**Secondary jaw crusher for small quarries**

**Who and why**
- Quarries and aggregate yards already have a primary crusher. They need a second stage that turns its product into saleable stone.
- They buy a bare machine. Motor, belts, wheel guards, feed hopper and stop button belong to the plant.

**Volume and cost**
- 40 machines a year.
- Works cost: EUR 30,000 or less.

**What it must do**
- Take screened lumps up to 200 mm from a chute 900 mm wide.
- Crush granite and basalt up to 250 MPa.
- Set the closed-side discharge gap anywhere from 30 to 50 mm, in steps of 5 mm or finer, with hand tools.
- Restore the gap after 20 mm of wear.
- Deliver at least 20 t/h at the 30 mm gap.

**When steel gets into the feed**
- A digger tooth or hammer head must not damage the frame or the main shaft.
- The crusher must be working again within one shift.

**Size and mass**
- At most 2200 mm wide, 1750 mm long and 1400 mm high, at every setting.
- At most 7.5 t, for the crane at the site.
- No wear part over 500 kg, for the maintenance hoist.

**What it must fit**
- Foundation: six M30 anchors in two rows 1290 mm apart, three to a row at 555 mm pitch, with a discharge pit between the rows.
- Drive: 37 kW motor at 740 rpm, with a five-groove sheave, ISO 4183 section D, 37 mm groove pitch, 355 mm pitch diameter.

**Environment**
- Outdoors, in rain and heavy rock dust.
- Looked after with a grease gun and spanners.

**Design reasoning**

**What the rock asks for**

The motor gives 37,000 W. A 794 mm pitch diameter on the crusher's pulley turns the shaft at 740 × 355 / 794 = 331 rpm. That is 1070 N m, and 6.7 kJ a turn.

For hard rock I take 600 kN on the middle of the jaw plates, or 0.87 MPa over 700 × 980 mm. This is an estimate to be tested. The load returns about 20,000 times an hour, so the frame is a fatigue problem.

**One toggle or two**

A double-toggle crusher moves its jaw with less rubbing, but needs a separate jaw pivot, a pitman and a second toggle. This layout is 1580 mm long at its widest gap. Another 340 mm toggle behind it would make 1920 mm, over the 1750 allowed.

I hang the swing jaw directly on the eccentric shaft and prop its foot with one toggle. The price is more rubbing: the foot moves about 10 mm across and 38 mm upward each turn.

**Fitting the chamber under 1400 mm**

The jaws stand at 22 degrees. From a 274 mm mouth to a 29 mm outlet, tip to root, that takes 245 / tan 22 = 606 mm of height. At 17 degrees it would take 801 mm, and the machine would grow from 1255 to about 1450 mm.

The eccentric's throw is 12 mm. With a 10 mm stroke at the outlet, rock drops about 10 / tan 22 = 25 mm a turn. At the 30 mm gap that is 1.0 × 0.035 × 0.025 m³ a turn, or about 28 t/h at 1.6 t/m³.

**Toothed plates that turn end for end**

Both plates are 700 mm long and 85 mm thick, with 22 mm teeth at 62 mm pitch, tips facing roots. Their ends are 15-degree dovetails, so a plate worn at the outlet can be turned over. A bolted clamp forces the fixed plate down into its ledge; a wedge does the same on the jaw.

They are cast in 42CrMo4 and hardened. This wears faster than high-manganese steel, which I accept as a running cost. The fixed plate is the heavier, at about 390 kg, and has sunk lifting eyes at each end.

Four 25 mm cheek plates line the side walls. They are split at mid-height, so a worn lower pair can be renewed without scrapping the upper.

**A toggle that breaks first**

The toggle's line passes 580 mm from the eccentric, and the middle of the plate lies 545 mm from it. The toggle therefore carries 600 × 545 / 580 = 564 kN, or about 580 kN with the springs and the jaw's weight.

Two hydraulic cylinders could hold this and yield to steel. At 250 bar they need 125 mm bores, plus pump, accumulator and hoses. With EUR 30,000 for the whole machine, I leave them out.

Instead the toggle is a grey iron casting, thinned to 16.5 mm across three 110 mm holes. Its waist has (760 − 330) × 16.5 = 7095 mm², so the working load gives 82 MPa on average. A 3 mm camber makes an overload bow it and crack its convex face. I estimate breakage at 950 to 1450 kN. Sample toggles from each melt must be broken in a press. The whole 600 kN at the foot of the plates, 872 mm from the eccentric, would already put 600 × 872 / 580 = 902 kN on the toggle. With springs and weight that is within a tenth of the lowest estimate, so it isn't shown that the toggle stands it. The broken samples must settle the waist's thickness before release.

After a break, the jaw's foot must swing back to let the steel fall. Below its barrel the jaw is therefore 880 mm wide behind its face wall, and passes between seat guides that stand 890 mm apart at their closest.

**Setting the gap with shims**

A 1:5 wedge would have to slide 250 mm sideways to move the toggle seat through 50 mm, and would need long tapered faces and cross screws, in return for a stepless setting. Steps of 5 mm are allowed, so plates will do: three of 8 mm and three of 2 mm behind the seat. Each 2 mm changes the gap by 2.3 mm.

A jack screw frees the shims, which lift out past the bolts through open slots. The toggle also lifts the seat with 580 × sin 18 = 179 kN. Two clamp screws hold the seat's shoes up against the guides that take this lift.

Two tension rods with springs keep the toggle seated. Each pulls 71 N/mm × 60 mm = 4.3 kN.

**Shaft, wheels and dust**

The shaft is forged 42CrMo4, with 180 mm journals for the jaw and 145 mm necks for the frame bearings. Rated load at the foot of the plates puts 294 kN on each frame bearing. The neck's root, 102 mm away, then sees 294,000 × 102 / 299,000 = 100 MPa. The journal under the jaw bearing, 222 mm away, sees more: 294,000 × 222 / 573,000 = 114 MPa.

The pulley's bearing locates the shaft. The flywheel's can slide 3 mm each way; a shaft 60 K warmer than the frame grows 0.9 mm between bearings.

The two 810 mm wheels share one grey iron casting, and the pulley's grooves are turned into it. Their rims, about 184 and 127 kg at 380 mm radius, store about 27 kJ, or four turns of motor energy.

Lip seals would rub in rock dust. All four bearings have greased labyrinths instead, and spent grease pushes the dirt out.

**A frame without welds**

A welded frame would put weld toes at every rib, under 20,000 cycles an hour. The frame is one steel casting. Its front wall is a box 235 mm deep, which saves mass: 600 kN spread over the 1130 mm span gives about 14 MPa in the 45 mm outer skin.

At 40 a year, frame, jaw and seat are cast on foam patterns, which need no permanent pattern equipment. They are stress-relieved, then machined. Each bearing cap is dowelled to its frame and bored with it.

Covers and wheels are grey iron, cast and turned. Shims are laser-cut, and the small round parts are turned from bar. Bearings, withdrawal sleeves, lock nuts, keys, nipples and standard fasteners are bought.

**Putting it together**

1. Fit seat, jack screw, shims and cheeks in the empty frame.
2. Shrink the jaw bearings onto the shaft and lower it through the upended jaw. Add covers, labyrinths and frame bearings.
3. Fit moving plate, wedge, guard and toggle to the jaw, and lower the whole into the frame.
4. Fit caps, housing covers and outer rings, then the fixed plate and its clamp.
5. Fit tension rods and springs, and last the wheels.

**Check against the brief**

- **200 mm lumps, 900 mm chute:** met. The mouth is about 230 mm tip to tip at its narrowest, and 1000 mm wide.
- **Rock of 250 MPa:** to be tested, with the 600 kN assumption and the toggle's small margin when rock packs at the outlet. Fatigue at the shaft's shoulders and the frame's fillets and core holes must be worked out first; the stresses above are nominal.
- **Gap of 30 to 50 mm in 5 mm steps:** met, 25 to 60 mm in steps of 2.3 mm. The tightest nuts take 330 N m, or 330 N on a metre of spanner.
- **20 mm of wear:** met, 23 mm, with two more shims of each thickness, which I send with every machine as spares.
- **20 t/h:** to be tested; estimate 28.
- **Tramp steel:** missed near the plates' top, by estimate, and to be tested lower down. This is the weakest point. Steel caught 300 mm from the eccentric, near the plates' top, could reach 1450 × 580 / 300 = 2800 kN before the toggle breaks. The shaft's journal would see about 375 MPa, and the front wall's fillets may yield locally. Oversize pieces caught higher are worse, so the feed must be screened. Before release the front wall's fillets must grow, and wall and shaft be worked out anew, until neither yields at 2800 kN, nor with the steel at one end of the plates, which loads one bearing more. That will use up some of the tonne still in hand.
- **Working within a shift:** missed, because nothing yet holds the jaw's foot while the toggle is renewed. The time this takes is also to be tested. The falling jaw lands on two pad keepers, which are renewed with the toggle. It could crush the fitter who unbolts them, so its foot needs a lug for a chain hoist that holds it first; the lug and the hoist's anchorage must be worked out before release. The model still has the front wall's small fillets and the present wall and shaft, and lacks the lug and the hoist's anchorage.
- **Size:** met, 1971 × 1580 × 1255 mm at the widest gap, against 2200 × 1750 × 1400 mm.
- **Mass:** met as drawn, about 6.5 t against 7.5 t; to be summed again with the stronger wall and shaft.
- **Wear parts under 500 kg:** met, about 390 kg.
- **Anchors and drive:** met, with 35 mm holes in rows 1290 mm apart at 555 mm pitch, and five D grooves at 37 mm. The pit must reach back to the rear beam, because the jaw's foot swings below the sole when the toggle breaks. Whether it does is still to be asked of the buyer.
- **Dust and rain:** to be tested.
- **Grease gun and spanners:** met for the four bearings, each with a nipple, and for setting and jaw plates, held by hexagon nuts and bolts. The guard's six socket screws need a hexagon key, which must go with the machine.
- **Cost:** not costed, so the EUR 30,000 stays open until castings, machining and bought parts are priced, before release. The iron toggle, shared wheel casting, foam patterns and shims serve it.

design.py (build123d, millimetres) builds the pieces and their assembly, and ends with product, the parts list, where each made piece names the folder of its shop programs. Its other words: bodies: what moves as one, the first standing still; joins: how the copies of a body hold; joints: a tree, each at 0 in the pose drawn; after: joints that move first; holds_by: the pair that keeps a setting, or hand, or load; stops: copies that meet at the end of a range; loops: pins that close a linkage; couples: gears, screws, belts and cables; followers: pushed along until they touch; springs: their two ends; order: each copy with the way it comes from, and how far; show: about six seconds of the product at work; stands: false if it is held, hung or bolted down; mounted: what a wall, door or bench holds; comes_out: pulls right out; along: threaded on before the wire is fixed; seat: steadied by a rider; yearly: how many are made in a year; spec: the ratings, loads, sizes and flows of such a product; turn: leaves its place by turning; tools: tool points with their payload. Part 1 of 3:

FILE: design.py
"""Single-toggle fine jaw crusher, feed opening 250 x 1000, as it leaves the works: motor and belts stand apart on site.

x runs along the shaft, y from the rear beam toward the fixed jaw, z up; the shaft lies over y = 0.
"""
from math import cos, radians, sin, tan

from build123d import *


# ---- Main axis and linkage
SHAFT_Z = 850
THROW, THROW_ANGLE = 12, 185  # the eccentric's offset, and where it points at rest
NIP = 22  # lean of the swing jaw
TOGGLE_LENGTH, TOGGLE_SLOPE = 340, 18  # between the centres of its round ends
TOGGLE_REAR = Vector(0, -60, 255)
ROD_X, ROD_Z = 270, 50  # where a tension rod passes its spring's abutment
ROD_EYE = Vector(0, 230, 60)

# ---- Frame
HALF_WIDTH, WEB_OUT, WALL_IN = 690, 600, 565
REAR, FRONT, WALL_TOP = -520, 890, 825
KNEE_Z, SHOULDER_Y = 420, -390  # the side walls' sloping rear edge
FRONT_IN, FRONT_OUT = 655, 720  # faces of the front wall
CORNER_R, EDGE_R, RIB_R, ROOT_R, COVE_R = 60, 7, 5, 12, 24  # cast radii: three outside, two inside
PROUD, SPOT = 8, 2  # a machined pad stands so far over the cast face, and a nut's seat lies so far under it
BAYS = [(45, 288), (314, 550), (576, 787)]  # floor and roof of the bays between the level ribs
REAR_FLANGE, POST = 22, (12, 44)  # the upright ribs at the rear and under the bearing
PILASTER_X, PILASTER_Y = 620, 680
FRONT_BOX_HALF, FRONT_SKIN, FRONT_RIB, FRONT_ROOF = 535, 45, 36, 750  # an outer wall and three upright ribs box the level ribs in
FRONT_CELLS = [BAYS[0], (BAYS[1][0], 540), (586, FRONT_ROOF)]  # floor and roof: the ribs are thickest where the toggle has most leverage
FRONT_WINDOW, SLING_HOLE = 90, 50  # each cell's core holes, in front and at its end; the top ones take a socket spanner and the slings
FOOT_RELIEFS, FOOT_RELIEF = [(-262, 74), (331, 643)], 8
ANCHOR_X, ANCHOR_Y, ANCHOR_PITCH, ANCHOR_HOLE, ANCHOR_SPOT = 645, 245, 555, 35, 62
BEAM_FRONT, BEAM_BOTTOM, BEAM_TOP = -285, 95, 430
BEAM_WALL, BEAM_ROOF = 38, 30
BEAM_RIB_X, BEAM_RIB_Y = (130, 160), -400
WINDOW_HALF, WINDOW_Z = 77, (137, 273)
CORE_HOLE, CORE_HOLE_X, CORE_HOLE_Y = 105, 385, -378
ABUTMENT_HALF, ABUTMENT_TOP, ABUTMENT_WALL = 410, 375, 60  # the beam's machined face behind the shims
GUIDE_X, GUIDE_SIDE, GUIDE_FRONT, GUIDE_SHELF = 470, 524, 45, 31
GUIDE_Z, LOWER_GUIDE_X, GUIDE_RAIL = (100, 381), 445, 45
GUIDE_REAR, GUIDE_RELIEF = -160, 6  # behind this the guides are cast hollow, for the cutter to run out and the shims to stand in
GUSSET_YS, GUSSET, GUSSET_TOP = (-145, -25), 20, 560
CLAMP_X, CLAMP_Y = 494, -82
CLAMP_SLEEVE_D, CLAMP_SLEEVE, CLAMP_BORE, CLAMP_CHAMFER = 34, 25, 22, 1  # the sleeve gives the clamp screw length to stretch
LUG_Y, LUG_WIDTH, LUG_BOTTOM, LUG_SLOT, LUG_RECESS = (BEAM_FRONT, -245), 110, 5, (36, 56), 3  # spring abutments
CUP_ROOM_Y, CUP_ROOM = (-505, -400), 8  # a hollow under the beam, in which the outer spring cup swings
HOOK_ROOM = (80, 30, 45)  # width, reach and depth of the notches that let a hook into the shims
BED_HALF, LEDGE_Y, LEDGE_TOP, LEDGE_NOSE = 480, 612, 90, 70  # bed and ledge of the fixed plate
CHEEK_BED_FRONT = 600

# ---- Bearing housings
HOUSING_X, HOUSING_R = (538, 722), 203
CAP_HALF, CAP_LUG = 267, 62
STUD_PITCH, STUD_Y, STUD_DEPTH = 64, 235, 36
DOWEL, DOWEL_LENGTH, DOWEL_DEPTH = 16, 40, 22  # in reamed holes: they bring each cap back to where it was bored with the frame
CAP_EYE_X, CAP_EYE_Z, CAP_EYE_R, CAP_EYE_HOLE, CAP_EYE_THICK = 645, 216, 40, 38, 24
CAP_NIPPLE_ANGLE = 115
COVER_BOLTS, COVER_CIRCLE, COVER_TAP = 6, 178, 30
GASKET, END_PLAY = 0.5, 0.3
FLOAT = 3  # the pulley's bearing locates the shaft; the flywheel's bearing and the housings' labyrinths have so much room each way
SHOULDER = 14  # what bears on a bearing's outer ring
NIPPLE_D, NIPPLE_SHANK, NIPPLE_SPOT, NIPPLE_SINK, NIPPLE_TAP, GREASE_WAY = 10, 5.5, 26, 4, 8, 6
DRAIN_D, DRAIN_R, DRAIN_SHANK, DRAIN_COLLAR, DRAIN_HEAD = 14, 138, 12, (19, 3), (13, 6)  # DIN 910 plug at the floor of each frame bearing's room

# ---- Shaft line, as distances from the middle of the machine
BEARING_OD, RACEWAY_R = 320, 142
BODY_D, JOURNAL_D, NECK_D, THREAD_D, WHEEL_BORE = 220, 180, 145, 140, 130
SHRINK, WHEEL_GRIP, SLIP = 0.08, 0.06, 0.04  # on the diameter of the journals and of the wheel seats (H7/r6), and off that of the necks
DISC_X, JAW_BEARING_X, JAW_BEARING_W, JAW_BEARING_SHOULDER = 327, 350, 112, 212
DISC_WEB = 19  # stout enough to draw the jaw bearing off its journal
FRAME_RING_X, FRAME_BEARING_X, FRAME_BEARING_W, FRAME_BEARING_BORE = 530, 574, 108, 150
SLEEVE_X, SLEEVE_LENGTH, TAB_WASHER, LOCK_NUT = 579, 135, 2, 22
THREAD_X, THREAD_START, OUTER_RING_X, OUTER_RING_D, SHAFT_END = 710, 714, 740, 186, 945
OUTER_RING_BORE = WHEEL_BORE + WHEEL_GRIP + SLIP  # passes over the wheel seat
CENTRE_HOLE = (10, 21.2)  # DIN 332 A
RING_CHAMFER = 1.5
TAB, TAB_R, TAB_SLOT, TAB_SLOT_X = 16, 65, (18, 48), 728  # the tab washer's tongue, and its slot in the thread
JAW_RING_D, FRAME_RING_D, SEAL_GAP = 206, 180, 1.5
FIN_XS, FIN, FIN_D = (546, 560), 3, 204  # the frame ring's fins, which run in grooves of the split housing
LIP_RS, LIP, LIP_HEIGHT = (115, 133), 6, 8  # the jaw ring's lips, which run in grooves of the barrel cover
OUTER_LIP_RS, OUTER_LIP_HEIGHT, OUTER_FLANGE, OUTER_GAP = (101, 115), 12, 6, 1  # the outer ring's lips, which run in grooves of the housing's cover
WHEEL_KEY, WHEEL_KEY_DEPTHS, WHEEL_KEY_X = (32, 18, 180), (11, 7.4), 846  # DIN 6885 for a shaft of 130
RING_KEY, RING_KEY_DEPTHS, RING_KEY_X = (12, 8, 32), (5, 3.3), 553

# ---- Wheels
WHEEL_X, WHEEL_R, WHEEL_W, RIM_R, WEB = 855, 405, 206, 353, 60
HUB_R, HUB_W, WHEEL_DRAFT, WHEEL_CHAMFER = 115, 200, 4, 2
WEB_HOLES, WEB_HOLE, WEB_CIRCLE, WEB_STEP = 5, 100, 222, 60
WEIGHT_CHORD, WEIGHT = 170, 66  # cast counterweight
GROOVES, GROOVE_PITCH, GROOVE_TOP, GROOVE_DEPTH, GROOVE_ANGLE = 5, 37, 32.6, 28, 38  # ISO 4183, section D: 27 wide at 8.1 under the rim
END_PLATE_D, END_PLATE, END_BOLTS, END_CIRCLE, END_BOLT_ANGLE, END_TAP = 160, 14, 3, 42, 35, 40
END_SPIGOT_D, END_SPIGOT = WHEEL_BORE - 0.3, 8  # centres the end plate in the hub, and stiffens it under its bolts

# ---- Swing jaw, in its own frame: origin on the eccentric, y square to the plate, z up the plate
JAW_HALF, BARREL_R, BARREL_COVER = 493, 195, 20
BARREL_CORE, BARREL_CORE_HALF, BARREL_CONE = 326, 290, 15  # the room between the seats; its cones lead a bearing in from inside
BARREL_LEAD = (320.6, 8)  # the wider mouth that leads a bearing in from outside
BACK_AT, BACK_SLOPE, BACK_END = (-118, -220), 11, -620  # the back, where the wedge bolts leave it
BACK_HALF = 440  # behind its face wall the body passes between the seat's shoes and guides, so that it swings clear of tramp iron when the toggle breaks
BED_Y, HEAD_Y, HEAD_TOP = 183, 210, 142
TONGUE = (40, 300, 10)  # keeps the moving plate from creeping sideways
TONGUE_GROOVE = (TONGUE[0] + 1, TONGUE[2] + 6, 6)  # in the plate's back: width, depth, and a corner radius against quench cracks
LIP_Y, LIP_Z = 230, (-115, -80)  # the wedge's abutment
TOE_Y, TOE_Z, TOE_BACK = 223, -925, 160
JAW_FACE_WALL, JAW_BACK_WALL, CELL_WIDTH, CELL_END = 60, 46, 192, -730  # cored cells
CELL_ROOF = 35  # the cells end so far under the wedge bolts, whose holes run in solid metal
CELLS, CELL_PITCH, JAW_WINDOW, JAW_WINDOW_START = 4, 232, (98, 290), 78
JAW_EYE_ANGLE, JAW_EYE_Z, JAW_EYE_R, JAW_EYE_HOLE, JAW_EYE_THICK = -8, 226, 65, 54, 36
JAW_NIPPLE_X, JAW_NIPPLE_ANGLE = 478, 112  # midway between two bolts of the cover
FEED_WAY, FEED_SLOPE, FEED_OVERRUN, FEED_POINT = 6.8, 10, 4, 2  # a slanting passage takes the grease from the nipple to the bearing's groove
PLUG_D, PLUG, PLUG_SINK, PLUG_TAP = 8, 8, 1, 11  # shuts the passage's mouth under the cover
HEEL, CLEVIS_R, CLEVIS_GAP, CLEVIS_WIDTH = 70, 24, 31, 75
WEDGE_BOLT_XS, WEDGE_THREAD, WEDGE_HOLE, WEDGE_HOLE_DEPTH = (-400, -150, 150, 400), 100, 24, 330
WEDGE_BOLT_HEAD, WEDGE_POCKET, WEDGE_POCKET_RISE = 38, (32, 90, 9), 20  # the head's corners, and the pocket that keeps it from turning
WEDGE_Y, WEDGE_HEAD = (193, 255), 350  # its back and face; the bolt head's seat, from the jaw's back
GUARD, GUARD_TAP, GUARD_SCREWS = 20, 32, [(x, z) for x in (-300, 0, 300) for z in (-40, 105)]

# ---- Crushing chamber
CHAMBER_HALF, CHEEK, CHEEK_DRAFT = 500, 25, 2
PLATE_LENGTH, PLATE_THICK, PLATE_FOOT, DOVETAIL = 700, 85, -895, 15
MOVING_HALF, FIXED_HALF, PLATE_HOLE = 490, 520, 30
TOOTH_PITCH, TOOTH_HEIGHT, TOOTH_BASE, TOOTH_TIP, TOOTH_R, FIXED_TEETH = 62, 22, 54, 10, 8, 16
FIXED_BOLT_X, FIXED_BOLT_Z, FIXED_BOLT_SEAT, HEAD_POCKET = 6 * TOOTH_PITCH, 250, 40, (40, 50, 5)
FIXED_BOLT_XS = (-FIXED_BOLT_X, FIXED_BOLT_X)
FIXED_EYE_X, MOVING_EYE_X, PLATE_EYE_Z = 3 * TOOTH_PITCH, 4.5 * TOOTH_PITCH, 308  # two sunk lifting eyes at each end of a plate, between its teeth
PLATE_EYE_WEB, PLATE_EYE_HOLE = (28, 46), 20  # the web lies in the plane of the centre of mass; for a 2 t shackle, jaw 21 and pin 16
SHACKLE_ROOM, SHACKLE_ROOM_R = 40, 3  # before and behind the web, and open to the plate's end
RELIEF, RELIEF_DEPTH, RELIEF_PITCH = (130, 170, 25), 10, 220  # in the plates' backs
STRAP_HALF, STRAP, STRAP_GAP, STRAP_BEVEL = 450, 32, 4, 15  # the plate clamp, which bridges the front wall's top
STRAP_NOSE, STRAP_HEEL, STRAP_GROOVE = (625, FRONT_IN - STRAP_GAP), (760, 784), (2 * STRAP_HALF + 26, 24.5, 11)
STRAP_BOLTS, STRAP_PITCH, STRAP_BOLT_Y = 4, 240, 688
STRAP_FOOT, STRAP_TOP = WALL_TOP - 8, WALL_TOP + STRAP_GAP + STRAP
LINER_HEAD, LINER_HEAD_HEIGHT, LINER_TAPER, LINER_R = 38, 17.5, 0.8, 4  # a cheek bolt's square head narrows so much a mm, and still holds a worn cheek
LINER_SINK = 5  # the head lies so far under the new cheek's face
CHEEK_SPLIT, CHEEK_GAP = 440, 3
CHEEK_FRONT = FRONT_IN - PLATE_THICK + TOOTH_HEIGHT - CHEEK_GAP
UPPER_CHEEK = [(CHEEK_FRONT, CHEEK_SPLIT), (CHEEK_FRONT, WALL_TOP), (240, WALL_TOP), (240, 720), (340, CHEEK_SPLIT)]
LOWER_CHEEK = [(CHEEK_FRONT, LEDGE_TOP), (CHEEK_FRONT, CHEEK_SPLIT - CHEEK_GAP), (341, CHEEK_SPLIT - CHEEK_GAP), (465, LEDGE_TOP)]
UPPER_CHEEK_BOLTS, LOWER_CHEEK_BOLTS = [(400, 700), (520, 700), (500, 500)], [(520, 380), (546, 250)]

# ---- Toggle and setting
TOGGLE_HALF, TOGGLE_THICK, TOGGLE_R = 380, 32, 20
TOGGLE_WAIST, TOGGLE_CAMBER = 16.5, 3  # the working thrust leaves little tension in the waist; an overload bows it out, and cracks its convex face
TOGGLE_HOLES, TOGGLE_HOLE, TOGGLE_HOLE_PITCH = 3, 110, 200
PAD_GROOVE_R = 25  # wider than the toggle's end, so that this rolls and does not rub
PAD_HALF, PAD_HEIGHT, PAD_FACE, PAD_BACK, PAD_CHAMFER, PAD_TAP = 432, 90, 8, 45, 2, 30  # face and back from the centre of the toggle's round end
KEEPER, KEEPER_WALL, KEEPER_LENGTH, KEEPER_HOLE_X, KEEPER_PITCH = 50, 6, 88, 411, 62
KEEPER_X = PAD_HALF - KEEPER
GUIDE_PLAY = 0.5  # across and under the shoes, which bear before a draw bolt or the jack screw can bind
SEAT_REAR, SEAT_HALF = -190, GUIDE_SIDE - GUIDE_PLAY / 2
SEAT_BOTTOM, SEAT_TOP = GUIDE_Z[0] + GUIDE_PLAY, GUIDE_Z[1]  # the clamp screws draw the shoes up against the guides that take the toggle's lift
T_THROAT, T_ROOM, T_DEPTH = 22, (37, 16), 38  # DIN 650 T-slot 22 along each shoe
T_NUT_HEAD, T_NUT_NECK, T_NUT = (35, 14), 21.6, 28  # DIN 508
SEAT_WALL, SEAT_NOSE, SHOE_X, SHOE_FRONT, SEAT_RIB_XS, SEAT_RIB = 45, 70, 455, 20, (-270, 0, 270), 40
SHOE_CHAMFER, PAD_SLOT = 3, (2 * PAD_HALF + 24, PAD_HEIGHT + 0.5, 11)
CREST_TOP, CREST_HALF, CREST_FOOT_HALF, CREST = 458, 320, 425, 20  # the seat's lifting web
SLOT_X, SLOT_Z, SLOT_SIZE = 180, 415, (122, 42)
SHIMS, SHIM_HALF = (8, 8, 8, 2, 2, 2), 465  # all in for a gap of 25 between new plates; each 2 taken out widens it by 2.3
WEAR_SHIMS = (8, 8, 2, 2)  # spares of the same two shims, added as the teeth wear: they close the gap by 23
SHIM_FOOT, SHIM_HOOK, SHIM_HOOK_DROP = GUIDE_Z[0] - GUIDE_RELIEF, (60, 20), 25
ABUTMENT_Y = SEAT_REAR - sum(SHIMS)
EASE = 3  # the seat is jacked this far forward to free the shims
ADVANCE = sum(WEAR_SHIMS) + EASE  # the seat's travel ahead of where it stands
JACK_D, JACK_Z, JACK_LENGTH, JACK_SQUARE, JACK_CHAMFER = 36, 215, 485, 27, 5
JACK_THREAD = 190  # its lock nut sits inside the beam, and takes a box spanner through the window
JACK_POINT, JACK_PLAY, JACK_SOCKET = 28, 1.5, 15  # the springs keep the seat's socket on the screw's dog point
DRAW_D, DRAW_X, DRAW_Z, DRAW_LENGTH, DRAW_DEPTH, DRAW_THREAD = 24, 270, 245, 450, 36, 130  # tightened to 330 N m
DRAW_HOLE = 28
ROD_D, ROD_LENGTH, ROD_THREAD = 20, 830, 220
ROD_EYE_R, ROD_EYE_THICK, ROD_EYE_NECK, ROD_EYE_LENGTH, ROD_DEPTH = 22, 30, 32, 66, 30  # the eye is screwed on and locked by a nut
PIN_HEAD, PIN_PLAY, PIN_RELIEF = 10, 2, 3
SPRING_OD, SPRING_WIRE, SPRING_COILS, SPRING_FITTED, SPRING_FREE = 70, 11, 10, 180, 240
CUP_D, CUP, CUP_BORE, CUP_SPIGOT = 74, 10, 23, 10
SPRING_Y = LUG_Y[0] + LUG_RECESS - CUP
SPRING_TAKE_UP, SPRING_LET_OUT = 40, 30  # a tube spanner over the rod turns each self-locking nut in at the widest gap, and out with worn plates

# ---- Threads of the fastenings, each with its bolt's length
STUD_D, STUD_LENGTH = 24, 135
COVER_BOLT_D, COVER_BOLT = 12, 40
END_BOLT_D, END_BOLT = 20, 60  # tightened to 200 N m
WEDGE_BOLT_D, WEDGE_BOLT = 20, 415  # tightened to 200 N m
CLAMP_D, CLAMP_SCREW = 20, 90  # tightened to 250 N m
STRAP_BOLT_D, STRAP_BOLT = 24, 80  # tightened to 600 N m
PLATE_BOLT_D, PLATE_BOLT, PLATE_THREAD, PLATE_BOLT_HEAD = 24, 160, 60, 47  # GB/T 8, its square head over the corners
CHEEK_BOLT_D, CHEEK_BOLT, CHEEK_THREAD = 20, 120, 46  # tightened to 200 N m
GUARD_SCREW_D, GUARD_SCREW = 16, 45
PAD_BOLT_D, PAD_BOLT = 12, 65
PIN_THREAD_D, PIN_THREAD = 16, 27

# ---- Standard fasteners by thread: pitch, across flats, head, nut, plain and spring washer (bore, outside, thickness), clearance hole, spot face, countersunk head
PITCH = {8: 1.25, 10: 1, 12: 1.75, 14: 1.5, 16: 2, 20: 2.5, 24: 3, 36: 4, 140: 2}
FLATS = {12: 18, 16: 24, 20: 30, 24: 36, 36: 55}
HEAD = {12: 7.5, 16: 10, 20: 12.5, 24: 15}
NUT = {16: 14.8, 20: 18, 24: 21.5}
WASHER = {16: (17, 30, 3), 20: (21, 37, 3), 24: (25, 44, 4)}
SPRING_WASHER = {12: (12.2, 21.1, 2.5), 20: (20.2, 33.6, 4), 24: (24.5, 40, 5)}
CLEAR = {12: 13.5, 16: 17.5, 20: 22, 24: 26}
SPOT_FACE = {20: 40, 24: 48, 36: 71}
SUNK_HEAD = {16: 33.6}
RUN_OUT, THREAD_LEAD = 10, 2  # depth of a blind M24 hole beyond its stud, and the chamfer that starts a thread

SIDES = (1, -1)
X, Y, Z = Vector(1, 0, 0), Vector(0, 1, 0), Vector(0, 0, 1)
UP = (Align.CENTER, Align.CENTER, Align.MIN)
DOWN = (Align.CENTER, Align.CENTER, Align.MAX)


# ---- Places

def heading(angle):
    """The direction in the side view at an angle from +y toward +z."""
    return Vector(0, cos(radians(angle)), sin(radians(angle)))


def facing(origin, z_dir, x_dir=None):
    """A place with its z along z_dir."""
    return Plane(origin, x_dir or (Y if abs(z_dir.X) > 0.5 else X), z_dir).location


AXIS = Z * SHAFT_Z
ECCENTRIC = AXIS + heading(THROW_ANGLE) * THROW
TOGGLE_FRONT = TOGGLE_REAR + heading(-TOGGLE_SLOPE) * TOGGLE_LENGTH
JAW = Pos(ECCENTRIC) * Rot(NIP, 0, 0)
SEAT = Pos(0, SEAT_REAR, 0)
JAW_PAD = JAW.inverse() * facing(TOGGLE_FRONT, -heading(-TOGGLE_SLOPE))  # in the jaw's frame; z looks along the toggle
SEAT_PAD = SEAT.inverse() * facing(TOGGLE_REAR, heading(-TOGGLE_SLOPE))  # in the seat's frame
CLEVIS = (JAW.inverse() * Pos(ROD_EYE)).position
ALONG_ROD = (Vector(0, SPRING_Y, ROD_Z) - ROD_EYE).normalized()
ROD_EYES = [ROD_EYE + X * s * ROD_X for s in SIDES]
SPRING_SEATS = [Vector(s * ROD_X, SPRING_Y, ROD_Z) for s in SIDES]
JAW_BACK = facing((0, *BACK_AT), -heading(BACK_SLOPE))  # z looks out of the back, y up it
BEARING_MID, HUB_X = FRAME_BEARING_X + FRAME_BEARING_W / 2, WHEEL_X - HUB_W / 2
STUDS = [(BEARING_MID + a * STUD_PITCH / 2, b * STUD_Y) for a in SIDES for b in SIDES]
FIXED_PLATE = Pos(0, FRONT_IN, LEDGE_TOP + PLATE_LENGTH / 2) * Rot(0, 0, 180)
COVER_ANGLES = [360 / COVER_BOLTS * (k + 0.5) for k in range(COVER_BOLTS)]
KEEPER_HOLES = [(a * KEEPER_HOLE_X, b * KEEPER_PITCH / 2) for a in SIDES for b in SIDES]
KEEPER_BOLTS = [Pos(x - KEEPER_X, y, KEEPER_WALL) for x, y in KEEPER_HOLES if x > 0]


def on_shaft(side, x, centre=AXIS, angle=THROW_ANGLE):
    """A place on the shaft line, x from the middle, with z looking outward."""
    return facing(centre + X * side * x, X * side, heading(angle))


def radial(x, angle, radius, centre=Vector()):
    """A place on a barrel about x, with z looking outward."""
    return facing(centre + X * x + heading(angle) * radius, heading(angle))


def side_view(place, y, z):
    """A point of a place, as the side view sees it."""
    point = (place * Pos(0, y, z)).position
    return point.Y, point.Z


def jaw_back(z, inward=0):
    return BACK_AT[0] + (BACK_AT[1] - z) * tan(radians(BACK_SLOPE)) + inward, z


# Mouths of the frame's holes, each with z looking out of the metal
SHELF_TOP = GUIDE_Z[1] + GUIDE_SHELF
STUD_HOLES = [Pos(s * x, y, SHAFT_Z) for s in SIDES for x, y in STUDS]
DOWEL_HOLES = [Pos(s * BEARING_MID, b * STUD_Y, SHAFT_Z) for s in SIDES for b in SIDES]
HOUSING_HOLES = [on_shaft(s, HOUSING_X[1], AXIS + heading(a) * COVER_CIRCLE) for s in SIDES for a in COVER_ANGLES if a > 180]
CHEEK_HOLES = [facing((s * (WEB_OUT - SPOT), y, z), X * s) for s in SIDES for y, z in UPPER_CHEEK_BOLTS + LOWER_CHEEK_BOLTS]
PLATE_HOLES = [FIXED_PLATE * facing((x, FRONT_IN - FRONT_OUT + SPOT, FIXED_BOLT_Z), -Y) for x in FIXED_BOLT_XS]
STRAP_HOLES = [Pos(0, STRAP_BOLT_Y, WALL_TOP) * spot for spot in GridLocations(STRAP_PITCH, 0, STRAP_BOLTS, 1).local_locations]
DRAW_HOLES = [facing((s * DRAW_X, REAR + SPOT, DRAW_Z), -Y) for s in SIDES]
CLAMP_HOLES = [Pos(s * CLAMP_X, CLAMP_Y, SHELF_TOP - SPOT) for s in SIDES]
ANCHOR_HOLES = [Pos(s * ANCHOR_X, ANCHOR_Y + k * ANCHOR_PITCH, BAYS[0][0] - SPOT) for s in SIDES for k in (-1, 0, 1)]
CUP_SEATS = [facing(seat - ALONG_ROD * CUP, ALONG_ROD) for seat in SPRING_SEATS]
JACK_HOLE = facing((0, ABUTMENT_Y - ABUTMENT_WALL + SPOT, JACK_Z), -Y)

# Diameter and span, by side, of the frame bearing's seat (ISO 15, 320 H7), the relief behind the locating shoulder, and the labyrinth's lip and grooves
HOUSING_LIP = (FRAME_RING_D + 2 * SEAL_GAP, *HOUSING_X)
HOUSING_BORES = {1: [(BEARING_OD, FRAME_BEARING_X - END_PLAY, HOUSING_X[1]), (BEARING_OD - 2 * SHOULDER, FRAME_BEARING_X - FLOAT, HOUSING_X[1]), HOUSING_LIP],
                 -1: [(BEARING_OD, FRAME_BEARING_X - FLOAT, HOUSING_X[1]), HOUSING_LIP]}
HOUSING_GROOVES = [(FIN_D + 2 * SEAL_GAP, x - FLOAT, x + FIN + FLOAT) for x in FIN_XS]

# Mouths of the right bearing cap's holes
CAP = Pos(BEARING_MID, 0, SHAFT_Z)
CAP_STUD_HOLES = [Pos(x - BEARING_MID, y, CAP_LUG - SPOT) for x, y in STUDS]
CAP_DOWEL_HOLES = [facing(Y * b * STUD_Y, -Z) for b in SIDES]
CAP_COVER_HOLES = [on_shaft(1, HOUSING_X[1] - BEARING_MID, heading(a) * COVER_CIRCLE) for a in COVER_ANGLES if a < 180]
CAP_PORT = radial(0, CAP_NIPPLE_ANGLE, HOUSING_R - NIPPLE_SINK)

# Mouths of the swing jaw's holes
BARREL_ENDS = [on_shaft(s, JAW_HALF, Vector()) for s in SIDES]
BARREL_HOLES = [on_shaft(s, JAW_HALF, heading(JAW_NIPPLE_ANGLE + a) * COVER_CIRCLE) for s in SIDES for a in COVER_ANGLES]
JAW_PORTS = [radial(s * JAW_NIPPLE_X, JAW_NIPPLE_ANGLE, BARREL_R - NIPPLE_SINK) for s in SIDES]
FEED_LENGTH = (JAW_HALF - JAW_BEARING_X - JAW_BEARING_W / 2) / cos(radians(FEED_SLOPE))  # from the barrel's end to the middle of the bearing's groove
FEED_HOLES = [on_shaft(s, JAW_HALF, Vector(), JAW_NIPPLE_ANGLE) * Pos(BEARING_OD / 2 + FEED_LENGTH * sin(radians(FEED_SLOPE)), 0, 0) * Rot(0, FEED_SLOPE, 0) for s in SIDES]
JAW_PORT_DEPTH = 19  # ends in the slanting passage
WEDGE_HOLES = [JAW_BACK * Pos(x, 0, -SPOT) for x in WEDGE_BOLT_XS]
GUARD_HOLES = [facing((x, HEAD_Y, z), Y) for x, z in GUARD_SCREWS]
JAW_PAD_HOLES = [JAW_PAD * Pos(x, y, -PAD_BACK) for x, y in KEEPER_HOLES]
CLEVIS_HOLES = [on_shaft(s, ROD_X + CLEVIS_WIDTH / 2, CLEVIS) for s in SIDES]

# Mouths of the shaft's holes, and its keyseats as floor, middle, width and length
END_HOLES = [facing(spot.position + Z * s * SHAFT_END, Z * s) for s in SIDES for spot in PolarLocations(END_CIRCLE, END_BOLTS, END_BOLT_ANGLE - THROW_ANGLE).local_locations]
KEYSEATS = [(WHEEL_BORE / 2 - WHEEL_KEY_DEPTHS[0], WHEEL_KEY_X, *WHEEL_KEY[::2]), (NECK_D / 2 - RING_KEY_DEPTHS[0], RING_KEY_X, *RING_KEY[::2]),
            (TAB_R - 1, TAB_SLOT_X, *TAB_SLOT)]

# Mouths of the adjusting seat's holes
SEAT_PAD_HOLES = [SEAT_PAD * Pos(x, y, -PAD_BACK) for x, y in KEEPER_HOLES]
SEAT_DRAW_HOLES = [facing((s * DRAW_X, 0, DRAW_Z), -Y) for s in SIDES]
SEAT_SOCKET = facing((0, 0, JACK_Z), -Y)

# Mouth of the rod eye's thread
ROD_SOCKET = facing(X * ROD_EYE_LENGTH, X)


# ---- Features that several pieces share

def block(xs, ys, zs, radius=0):
    """A box between pairs of coordinates, with all edges rounded if a radius is given."""
    with BuildPart() as box:
        with Locations((sum(xs) / 2, sum(ys) / 2, sum(zs) / 2)):
            Box(*(abs(b - a) for a, b in (xs, ys, zs)))
        if radius:
            fillet(box.edges(), radius)
    return box.part


def prism(outline, xs, radius=0):
    """An outline of the side view, drawn out between two values of x."""
    with BuildPart() as bar:
        with BuildSketch(Plane.YZ.offset(min(xs))):
            Polygon(*outline, align=None)
        extrude(amount=max(xs) - min(xs), dir=X)
        if radius:
            fillet(bar.edges(), radius)
    return bar.part


def turned(outline):
    """An outline of (radius, z), revolved about z."""
    with BuildPart() as body:
        with BuildSketch(Plane.XZ):
            Polygon(*outline, align=None)
        revolve(axis=Axis.Z)
    return body.part


def groove(radii, zs):
    """The outline of a square groove."""
    return [(radii[0], zs[0]), (radii[1], zs[0]), (radii[1], zs[1]), (radii[0], zs[1])]


def ring(outside, inside, grooves=()):
    """Revolved between two outlines that both rise in z, less its grooves."""
    with BuildPart() as body:
        add(turned(outside + inside[::-1]))
        for outline in grooves:
            add(turned(outline), mode=Mode.SUBTRACT)
    return body.part


def drilled(mouths, d, depth):
    """What a drill takes away under each mouth."""
    with BuildPart() as hole:
        Cylinder(d / 2, depth, align=DOWN)
    return [mouth * hole.part for mouth in mouths]


def spot_faced(seats, d, height=ROOT_R):
    """What a spot-facing cutter takes away over each seat."""
    return drilled([seat * Pos(0, 0, height) for seat in seats], d, height)


def hexagon_bevel(flats):
    """Outline of the cone that breaks a hexagon's corners."""
    corner = flats / 2 / cos(radians(30))
    return [(flats / 2 - 0.1, 0), (corner + 0.1, (corner - flats / 2) * 0.8)]


def hexagon(flats, height):
    bevel = hexagon_bevel(flats)
    with BuildPart() as head:
        with BuildSketch():
            RegularPolygon(flats / 2, 6, major_radius=False)
        extrude(amount=height)
        add(turned([(0, 0), *bevel, *[(r, height - z) for r, z in reversed(bevel)], (0, height)]), mode=Mode.INTERSECT)
    return head.part


def lifting_eye(height, radius, hole, thick):
    """A cast arch in the side view, its hole at a height over the origin."""
    foot = height - radius
    with BuildPart() as eye:
        with BuildSketch(Plane.YZ):
            with BuildLine():
                ThreePointArc((radius, height), (0, height + radius), (-radius, height))
                Polyline((-radius, height), (-radius, foot), (radius, foot), (radius, height))
            make_face()
            with Locations((0, height)):
                Circle(hole / 2, mode=Mode.SUBTRACT)
        extrude(amount=thick / 2, both=True)
        fillet([e for e in eye.edges() if abs(e.center().X) > 1 and e.center().Z > foot + 1], 0.4 * thick)
    return eye.part


def housing_room(side):
    return [room for d, inner, outer in HOUSING_BORES[side] + HOUSING_GROOVES for room in drilled([on_shaft(side, outer, angle=0)], d, outer - inner)]


def grease_port(seat, depth):
    """M10 x 1 thread (DIN 71412) and passage under a nipple's seat."""
    return drilled([seat], NIPPLE_D, NIPPLE_TAP) + drilled([seat], GREASE_WAY, depth)


def key_shape(width, height, length):
    """A round-ended key: its length along z, its height along x from 0."""
    with BuildPart() as key:
        with BuildSketch(Plane.YZ):
            SlotOverall(length, width, rotation=90)
        extrude(amount=height)
    return key.part


# ---- Frame and caps

def beam_hollow():
    """The core of the rear beam, notched for the two ribs behind the abutment."""
    near, far, roof, step = REAR + BEAM_WALL, ABUTMENT_Y - ABUTMENT_WALL, BEAM_TOP - BEAM_ROOF, BEAM_FRONT - BEAM_ROOF
    with BuildPart() as core:
        add(prism([(near, WINDOW_Z[0]), (far, WINDOW_Z[0]), (far, ABUTMENT_TOP - BEAM_WALL), (step, ABUTMENT_TOP), (step, roof), (near, roof)], (BEAM_WALL - WALL_IN, WALL_IN - BEAM_WALL)))
        add([block([s * x for x in BEAM_RIB_X], (BEAM_RIB_Y, far), (WINDOW_Z[0], roof)) for s in SIDES], mode=Mode.SUBTRACT)
        fillet(core.edges(), ROOT_R)
        with BuildSketch(Plane.XZ.offset(-REAR)):
            with Locations((0, sum(WINDOW_Z) / 2)):
                RectangleRounded(2 * WINDOW_HALF, WINDOW_Z[1] - WINDOW_Z[0], 5)
        extrude(amount=-2 * BEAM_WALL)
        add(drilled([Pos(s * CORE_HOLE_X, CORE_HOLE_Y, BEAM_TOP) for s in SIDES], CORE_HOLE, BEAM_ROOF + ROOT_R))
    return core.part


def front_cell(floor, roof, window_z):
    """The core of one right-hand cell of the front wall, with its two prints."""
    far, end = FRONT - FRONT_SKIN, FRONT_BOX_HALF - FRONT_RIB
    with BuildPart() as core:
        add(block((FRONT_RIB / 2, end), (FRONT_OUT, far), (floor, roof), ROOT_R))
        add(drilled([facing((FIXED_BOLT_X, FRONT, window_z), Y)], FRONT_WINDOW, FRONT_SKIN + ROOT_R))
        add(drilled([facing((FRONT_BOX_HALF, (FRONT_OUT + far) / 2, (floor + roof) / 2), X)], SLING_HOLE, FRONT_RIB + ROOT_R))
    return core.part


def seat_guide():
    """The right wall's two angle guides for the adjusting seat, and the gussets over them."""
    floor, roof = GUIDE_Z
    sunk = WALL_IN + ROOT_R
    with BuildPart() as guide:
        with BuildSketch(Plane.XZ.offset(-GUIDE_FRONT)) as section:
            Polygon((sunk, BAYS[0][0]), (sunk, GUSSET_TOP + ROOT_R), (WALL_IN, GUSSET_TOP + ROOT_R), (WALL_IN, SHELF_TOP), (GUIDE_X, SHELF_TOP), (GUIDE_X, roof), (GUIDE_SIDE, roof),
                    (GUIDE_SIDE, roof - GUIDE_RAIL), (WALL_IN, roof - GUIDE_RAIL - ROOT_R), (WALL_IN, floor + GUIDE_RAIL + ROOT_R), (GUIDE_SIDE, floor + GUIDE_RAIL),
                    (GUIDE_SIDE, floor), (LOWER_GUIDE_X, floor), (LOWER_GUIDE_X, floor - GUIDE_SHELF), (WALL_IN, floor - GUIDE_SHELF), (WALL_IN, BAYS[0][0]), align=None)
            fillet(section.vertices().filter_by_position(Axis.X, WALL_IN - 1, WALL_IN + 1).sort_by(Axis.Y)[1:-1], ROOT_R)
        extrude(amount=GUIDE_FRONT - BEAM_FRONT)
        add(block((GUIDE_X, GUIDE_SIDE), (BEAM_FRONT, ABUTMENT_Y - PROUD), (ABUTMENT_TOP, roof)))
        for y in GUSSET_YS:
            with BuildPart() as gusset:
                with BuildSketch(Plane.XZ.offset(-y)):
                    Polygon((GUIDE_X + EDGE_R, SHELF_TOP), (WALL_IN, SHELF_TOP), (WALL_IN, GUSSET_TOP), align=None)
                extrude(amount=GUSSET / 2, both=True)
                fillet(gusset.edges().group_by(SortBy.LENGTH)[-1], EDGE_R)
        add(block((ABUTMENT_HALF, GUIDE_SIDE + GUIDE_RELIEF), (ABUTMENT_Y - PROUD, GUIDE_REAR), (floor - GUIDE_RELIEF, roof + GUIDE_RELIEF), GUIDE_RELIEF - 1), mode=Mode.SUBTRACT)
    return guide.part


def spring_lug():
    """Hangs under the rear beam; the tension rod swings in its slot."""
    with BuildPart() as lug:
        with BuildSketch(Plane.XZ.offset(-LUG_Y[1])) as outline:
            with Locations((0, BEAM_BOTTOM)):
                Rectangle(LUG_WIDTH, BEAM_BOTTOM - LUG_BOTTOM, align=(Align.CENTER, Align.MAX))
                Rectangle(LUG_WIDTH + 4 * ROOT_R, ROOT_R, align=(Align.CENTER, Align.MIN))
            fillet(outline.vertices().filter_by_position(Axis.X, -LUG_WIDTH / 2, LUG_WIDTH / 2), ROOT_R)
            with Locations((0, ROD_Z)):
                RectangleRounded(*LUG_SLOT, 10, mode=Mode.SUBTRACT)
        extrude(amount=LUG_Y[1] - LUG_Y[0])
    return lug.part


def hook_room():
    width, reach, depth = HOOK_ROOM
    return block((-width / 2, width / 2), (ABUTMENT_Y - reach, ABUTMENT_Y + reach), (ABUTMENT_TOP - depth, ABUTMENT_TOP + depth), ROOT_R)


def cheek_bed(front):
    """Outline of the thickened wall behind the cheek plates."""
    return [(front, LEDGE_TOP), (front, WALL_TOP), *UPPER_CHEEK[2:4], LOWER_CHEEK[-1]]


def ledge(lift=0):
    """Section of the dovetail ledge that carries the fixed plate."""
    top, rise = LEDGE_TOP + lift, (FRONT_IN - LEDGE_Y) * tan(radians(DOVETAIL))
    return [(FRONT_IN, LEDGE_NOSE), (FRONT_IN, top), (LEDGE_Y, top + rise), (LEDGE_Y, LEDGE_NOSE)]


def rear_bay(floor, roof):
    """The room between two level ribs of the right wall, from the rear flange to the cove of the upright rib."""
    lean = (SHOULDER_Y - REAR) / (WALL_TOP - KNEE_Z)
    rear_edge = [(REAR + REAR_FLANGE + lean * max(z - KNEE_Z, 0), z) for z in (roof, KNEE_Z, floor) if floor <= z <= roof]
    with BuildPart() as bay:
        add(prism([(POST[0], floor), (POST[0], roof), *rear_edge], (WEB_OUT, HALF_WIDTH + COVE_R)))
        fillet(bay.edges().sort_by_distance((WEB_OUT, POST[0], (floor + roof) / 2))[0], COVE_R)
        fillet([e for e in bay.edges() if e.center().Y < SHOULDER_Y or not floor + 1 < e.center().Z < roof - 1], ROOT_R)
    return bay.part


def frame_casting():
    """The frame before it is bored and drilled."""
    across, inside = (-HALF_WIDTH, HALF_WIDTH), (-WALL_IN, WALL_IN)
    clear, ahead, wall, beam = HALF_WIDTH + COVE_R, FRONT + COVE_R, FRONT_IN + PROUD, ABUTMENT_Y - PROUD
    bed = CHAMBER_HALF + CHEEK
    with BuildPart() as frame:
        # Side walls with the caps' pedestals, front wall and rear beam
        with BuildSketch(Plane.YZ) as side:
            Polygon((REAR, 0), (FRONT, 0), (FRONT, WALL_TOP), (CAP_HALF, WALL_TOP), (CAP_HALF, SHAFT_Z), (-CAP_HALF, SHAFT_Z), (-CAP_HALF, WALL_TOP),
                    (SHOULDER_Y, WALL_TOP), (REAR, KNEE_Z), align=None)
            fillet([side.vertices().sort_by_distance((s * CAP_HALF, WALL_TOP))[0] for s in SIDES], COVE_R)
        extrude(amount=HALF_WIDTH, both=True)
        fillet(frame.edges().filter_by(Axis.Z).group_by(Axis.Y)[-1], CORNER_R)
        fillet(frame.edges().sort_by_distance((0, SHOULDER_Y, WALL_TOP))[0], ROOT_R)
        add(prism([(REAR, 0), (wall, 0), (wall, SHAFT_Z), (REAR, SHAFT_Z), (REAR, BEAM_TOP), (BEAM_FRONT, BEAM_TOP), (BEAM_FRONT, ABUTMENT_TOP),
                   (beam, ABUTMENT_TOP), (beam, BEAM_BOTTOM), (REAR, BEAM_BOTTOM)], inside), mode=Mode.SUBTRACT)
        fillet([e for e in frame.edges().filter_by(Axis.Y) if round(e.center().Z) in (BEAM_BOTTOM, BEAM_TOP)], ROOT_R)
        fillet([e for e in frame.edges() if abs(e.center().X) > HALF_WIDTH - 1 and 1 < e.center().Z < SHAFT_Z - 0.1 and e.center().Y < FRONT - CORNER_R - 1], EDGE_R)
        fillet(frame.edges().sort_by_distance((0, REAR + RIB_R, BEAM_TOP))[0], RIB_R)
        for span in FOOT_RELIEFS:
            add(block(across, span, (0, FOOT_RELIEF)), mode=Mode.SUBTRACT)
        add(block(inside, (wall, FRONT), (0, FOOT_RELIEF)), mode=Mode.SUBTRACT)

        # Bays between the ribs; ahead of the bearings the top flange is as thick as the front wall's
        for floor, roof in BAYS:
            bay, span = rear_bay(floor, roof), (floor, min(roof, FRONT_ROOF))
            add([bay, bay.mirror(Plane.YZ)], mode=Mode.SUBTRACT)
            for s in SIDES:
                add(block((s * WEB_OUT, s * clear), (POST[1], PILASTER_Y), span, ROOT_R), mode=Mode.SUBTRACT)
                add(block((s * PILASTER_X, s * clear), (POST[1] + ROOT_R, ahead), span, ROOT_R), mode=Mode.SUBTRACT)
                add(block((s * FRONT_BOX_HALF, s * clear), (FRONT_OUT, ahead), span, ROOT_R), mode=Mode.SUBTRACT)
        fillet([e for e in frame.edges().filter_by(Axis.Y) if abs(e.center().X) > HALF_WIDTH - 1 and any(round(e.center().Z) in (*bay, FRONT_ROOF) for bay in BAYS)], RIB_R)
        add(spot_faced(ANCHOR_HOLES, ANCHOR_SPOT), mode=Mode.SUBTRACT)

        # Cells of the front wall; the top windows lie over the fixed plate's nuts
        for span, window_z in zip(FRONT_CELLS, [*[sum(span) / 2 for span in FRONT_CELLS[:-1]], PLATE_HOLES[0].position.Z]):
            cell = front_cell(*span, window_z)
            add([cell, cell.mirror(Plane.YZ)], mode=Mode.SUBTRACT)
        fillet([e for e in frame.edges().filter_by(GeomType.CIRCLE) if round(2 * e.radius) in (FRONT_WINDOW, SLING_HOLE)], RIB_R)

        # Beds of the cheek plates and the fixed plate, and the abutment of the shims
        add([prism(cheek_bed(wall), (s * (bed + PROUD), s * WALL_IN)) for s in SIDES])
        fillet([frame.edges().sort_by_distance((s * (bed + PROUD), wall, KNEE_Z))[0] for s in SIDES], COVE_R)
        add([prism(cheek_bed(CHEEK_BED_FRONT), (s * bed, s * WALL_IN)) for s in SIDES])
        add(block((-BED_HALF, BED_HALF), (FRONT_IN, wall), (FOOT_RELIEF, WALL_TOP)))
        add(prism([(FRONT_IN, FOOT_RELIEF), *ledge()[1:]], (-BED_HALF, BED_HALF)))
        add(prism([(LEDGE_Y, LEDGE_NOSE), (LEDGE_Y, FOOT_RELIEF), (FRONT_OUT, FOOT_RELIEF)], inside), mode=Mode.SUBTRACT)  # lets the crushed rock fall clear
        add(block((-ABUTMENT_HALF, ABUTMENT_HALF), (beam, ABUTMENT_Y), (BEAM_BOTTOM, ABUTMENT_TOP)))
        with GridLocations(2 * SLOT_X, 0, 2, 1):
            add(hook_room(), mode=Mode.SUBTRACT)

        # Guides of the adjusting seat, the springs' abutments, and the rear beam's core
        guide = seat_guide()
        add([guide, guide.mirror(Plane.YZ)])
        with GridLocations(2 * ROD_X, 0, 2, 1):
            add(spring_lug())
            add(block((-LUG_WIDTH / 2, LUG_WIDTH / 2), CUP_ROOM_Y, (0, BEAM_BOTTOM + CUP_ROOM), RIB_R), mode=Mode.SUBTRACT)
        add(beam_hollow(), mode=Mode.SUBTRACT)
        fillet([e for e in frame.edges().filter_by(GeomType.CIRCLE) if abs(e.radius - CORE_HOLE / 2) < 0.1 and e.center().Z > BEAM_TOP - 1], RIB_R)

        # Lower halves of the bearing housings
        for s in SIDES:
            with BuildSketch(Plane.YZ.offset(s * HOUSING_X[0])):
                with Locations((0, SHAFT_Z)):
                    Circle(HOUSING_R)
                    Rectangle(2 * CAP_HALF, CAP_HALF, align=(Align.CENTER, Align.MAX), mode=Mode.INTERSECT)
            extrude(amount=HOUSING_X[1] - HOUSING_X[0], dir=X * s)
            for x, radius in ((WALL_IN, ROOT_R), (WEB_OUT, EDGE_R)):
                fillet(frame.edges().sort_by_distance(AXIS + X * s * x + heading(225) * HOUSING_R)[0], radius)
    return frame.part


def make_frame():
    with BuildPart() as frame:
        add(frame_casting())
        # Bearing housings: seats, studs, dowels and cover bolts
        for s in SIDES:
            add(housing_room(s), mode=Mode.SUBTRACT)
        add(drilled(STUD_HOLES, STUD_D, STUD_DEPTH + RUN_OUT) + drilled(DOWEL_HOLES, DOWEL, DOWEL_LENGTH / 2) + drilled(HOUSING_HOLES, COVER_BOLT_D, COVER_TAP), mode=Mode.SUBTRACT)
        # Bolts of the cheeks and the fixed plate, and the M30 anchors
        add(drilled(CHEEK_HOLES, CLEAR[CHEEK_BOLT_D], WEB_OUT - CHAMBER_HALF) + spot_faced(CHEEK_HOLES, SPOT_FACE[CHEEK_BOLT_D]), mode=Mode.SUBTRACT)
        add(drilled(PLATE_HOLES, CLEAR[PLATE_BOLT_D], FRONT_OUT - FRONT_IN) + spot_faced(PLATE_HOLES, SPOT_FACE[PLATE_BOLT_D]), mode=Mode.SUBTRACT)
        add(drilled(ANCHOR_HOLES, ANCHOR_HOLE, BAYS[0][0]), mode=Mode.SUBTRACT)
        # Threads for the plate clamp, and the groove for its heel
        add(drilled(STRAP_HOLES, STRAP_BOLT_D, STUD_DEPTH + RUN_OUT), mode=Mode.SUBTRACT)
        with BuildSketch(Plane.XY.offset(STRAP_FOOT)):
            with Locations((0, sum(STRAP_HEEL) / 2)):
                RectangleRounded(*STRAP_GROOVE)
        extrude(amount=WALL_TOP - STRAP_FOOT, mode=Mode.SUBTRACT)
        # Draw bolts, clamp screws, jack screw and spring cups
        add(drilled(DRAW_HOLES, DRAW_HOLE, ABUTMENT_Y - REAR) + spot_faced(DRAW_HOLES, SPOT_FACE[DRAW_D]), mode=Mode.SUBTRACT)
        add(drilled(CLAMP_HOLES, CLEAR[CLAMP_D], GUIDE_SHELF) + spot_faced(CLAMP_HOLES, SPOT_FACE[CLAMP_D]), mode=Mode.SUBTRACT)
        add(drilled([JACK_HOLE], JACK_D, ABUTMENT_WALL) + spot_faced([JACK_HOLE], SPOT_FACE[JACK_D]) + spot_faced(CUP_SEATS, CUP_D + 1), mode=Mode.SUBTRACT)
    return frame.part


def cap_casting():
    """The right cap before it is bored and drilled; origin on the shaft's axis in the middle of the bearing."""
    shift = Pos(-BEARING_MID, 0, 0)
    with BuildPart() as cap:
        add(shift * block((WALL_IN, HALF_WIDTH), (-CAP_HALF, CAP_HALF), (-CAP_LUG, CAP_LUG), RIB_R))
        with Locations(shift * facing(X * HOUSING_X[0], X, -Z)):
            Cylinder(HOUSING_R, HOUSING_X[1] - HOUSING_X[0], align=UP)
        fillet(cap.edges(Select.NEW), ROOT_R)
        split(bisect_by=Plane.XY)
        add(shift * Pos(CAP_EYE_X, 0, 0) * lifting_eye(CAP_EYE_Z, CAP_EYE_R, CAP_EYE_HOLE, CAP_EYE_THICK))
        fillet(cap.edges(Select.NEW), 4)
        add(spot_faced([CAP_PORT], NIPPLE_SPOT), mode=Mode.SUBTRACT)
    return cap.part

def bored_cap(side):
    """A cap in the right one's place, with the seat of that side. It is line-bored on the frame, and stays with that frame."""
    with BuildPart() as cap:
        add(cap_casting())
        add([CAP.inverse() * Rot(0, 0, 90 - 90 * side) * room for room in housing_room(side)], mode=Mode.SUBTRACT)
        add(drilled(CAP_STUD_HOLES, CLEAR[STUD_D], CAP_LUG) + spot_faced(CAP_STUD_HOLES, SPOT_FACE[STUD_D]), mode=Mode.SUBTRACT)
        add(drilled(CAP_DOWEL_HOLES, DOWEL, DOWEL_DEPTH) + drilled(CAP_COVER_HOLES, COVER_BOLT_D, COVER_TAP), mode=Mode.SUBTRACT)
        add(grease_port(CAP_PORT, HOUSING_R - BEARING_OD / 2), mode=Mode.SUBTRACT)
    return cap.part


def make_right_bearing_cap():
    return bored_cap(1)


def make_left_bearing_cap():
    with BuildPart() as cap:
        add(bored_cap(-1))
        mirror(about=Plane.YZ, mode=Mode.REPLACE)
    return cap.part


def housing_cover_section(play):
    """Outside and inside, each from the spigot's tip up, and the labyrinth grooves of the face; z = 0 is the flange's seat."""
    seat = HOUSING_X[1] + GASKET
    tip, spigot = FRAME_BEARING_X + FRAME_BEARING_W + play - seat, BEARING_OD / 2 - 0.05
    flange, top, bore = OUTER_RING_X - seat, HUB_X - OUTER_FLANGE - FLOAT - seat, OUTER_RING_D / 2 + OUTER_GAP
    outside = [(spigot - 1, tip), (spigot, tip + 2), (spigot, 0), (HOUSING_R, 0), (HOUSING_R, flange - 2), (HOUSING_R - 2, flange), (OUTER_LIP_RS[-1], flange), (OUTER_LIP_RS[-1], top)]
    inside = [(spigot - SHOULDER, tip), (spigot - SHOULDER, -3), (spigot - SHOULDER - 3, 0), (bore, 0), (bore, top)]
    return outside, inside, [groove((r - OUTER_GAP, r + LIP + OUTER_GAP), (top - OUTER_LIP_HEIGHT, top + 1)) for r in OUTER_LIP_RS]


def cover_holes(height):
    return [spot * Pos(0, 0, height) for spot in PolarLocations(COVER_CIRCLE, COVER_BOLTS, COVER_ANGLES[0]).local_locations]


def drain_hole(side):
    """Mouth of the drain in that side's cover, plumb under the shaft."""
    return Pos(0, -side * DRAIN_R, OUTER_RING_X - HOUSING_X[1] - GASKET)


def housing_cover(play, side):
    """The spigot ends so far from the frame bearing, and the grooved face takes the outer ring's lips."""
    with BuildPart() as cover:
        add(ring(*housing_cover_section(play)))
        with Locations(*cover_holes(0)):
            Hole(CLEAR[COVER_BOLT_D] / 2)
        with Locations(drain_hole(side)):
            Hole(DRAIN_D / 2)
    return cover.part


def make_housing_cover():
    """Locates the pulley's bearing."""
    return housing_cover(END_PLAY, 1)


def make_free_end_cover():
    """The same casting with its spigot turned shorter: the flywheel's bearing slides as the shaft warms."""
    return housing_cover(FLOAT, -1)


def gasket(radius):
    with BuildPart() as paper:
        with BuildSketch():
            Circle(radius)
            Circle(BEARING_OD / 2 + 0.5, mode=Mode.SUBTRACT)
            with PolarLocations(COVER_CIRCLE, COVER_BOLTS, COVER_ANGLES[0]):
                Circle(CLEAR[COVER_BOLT_D] / 2, mode=Mode.SUBTRACT)
        extrude(amount=GASKET)
    return paper.part


def make_housing_gasket():
    return gasket(HOUSING_R)


def make_barrel_gasket():
    return gasket(BARREL_R)


# ---- Swing jaw

def toe():
    """Root and tip of the dovetail that the moving plate stands in."""
    return (BED_Y, PLATE_FOOT), (TOE_Y, PLATE_FOOT + (TOE_Y - BED_Y) * tan(radians(DOVETAIL)))


def jaw_pad_slot():
    half = PAD_SLOT[1] / 2
    return [side_view(JAW_PAD, y, z) for y, z in ((half, 0), (half, -PAD_BACK), (-half, -PAD_BACK), (-half, 0))]
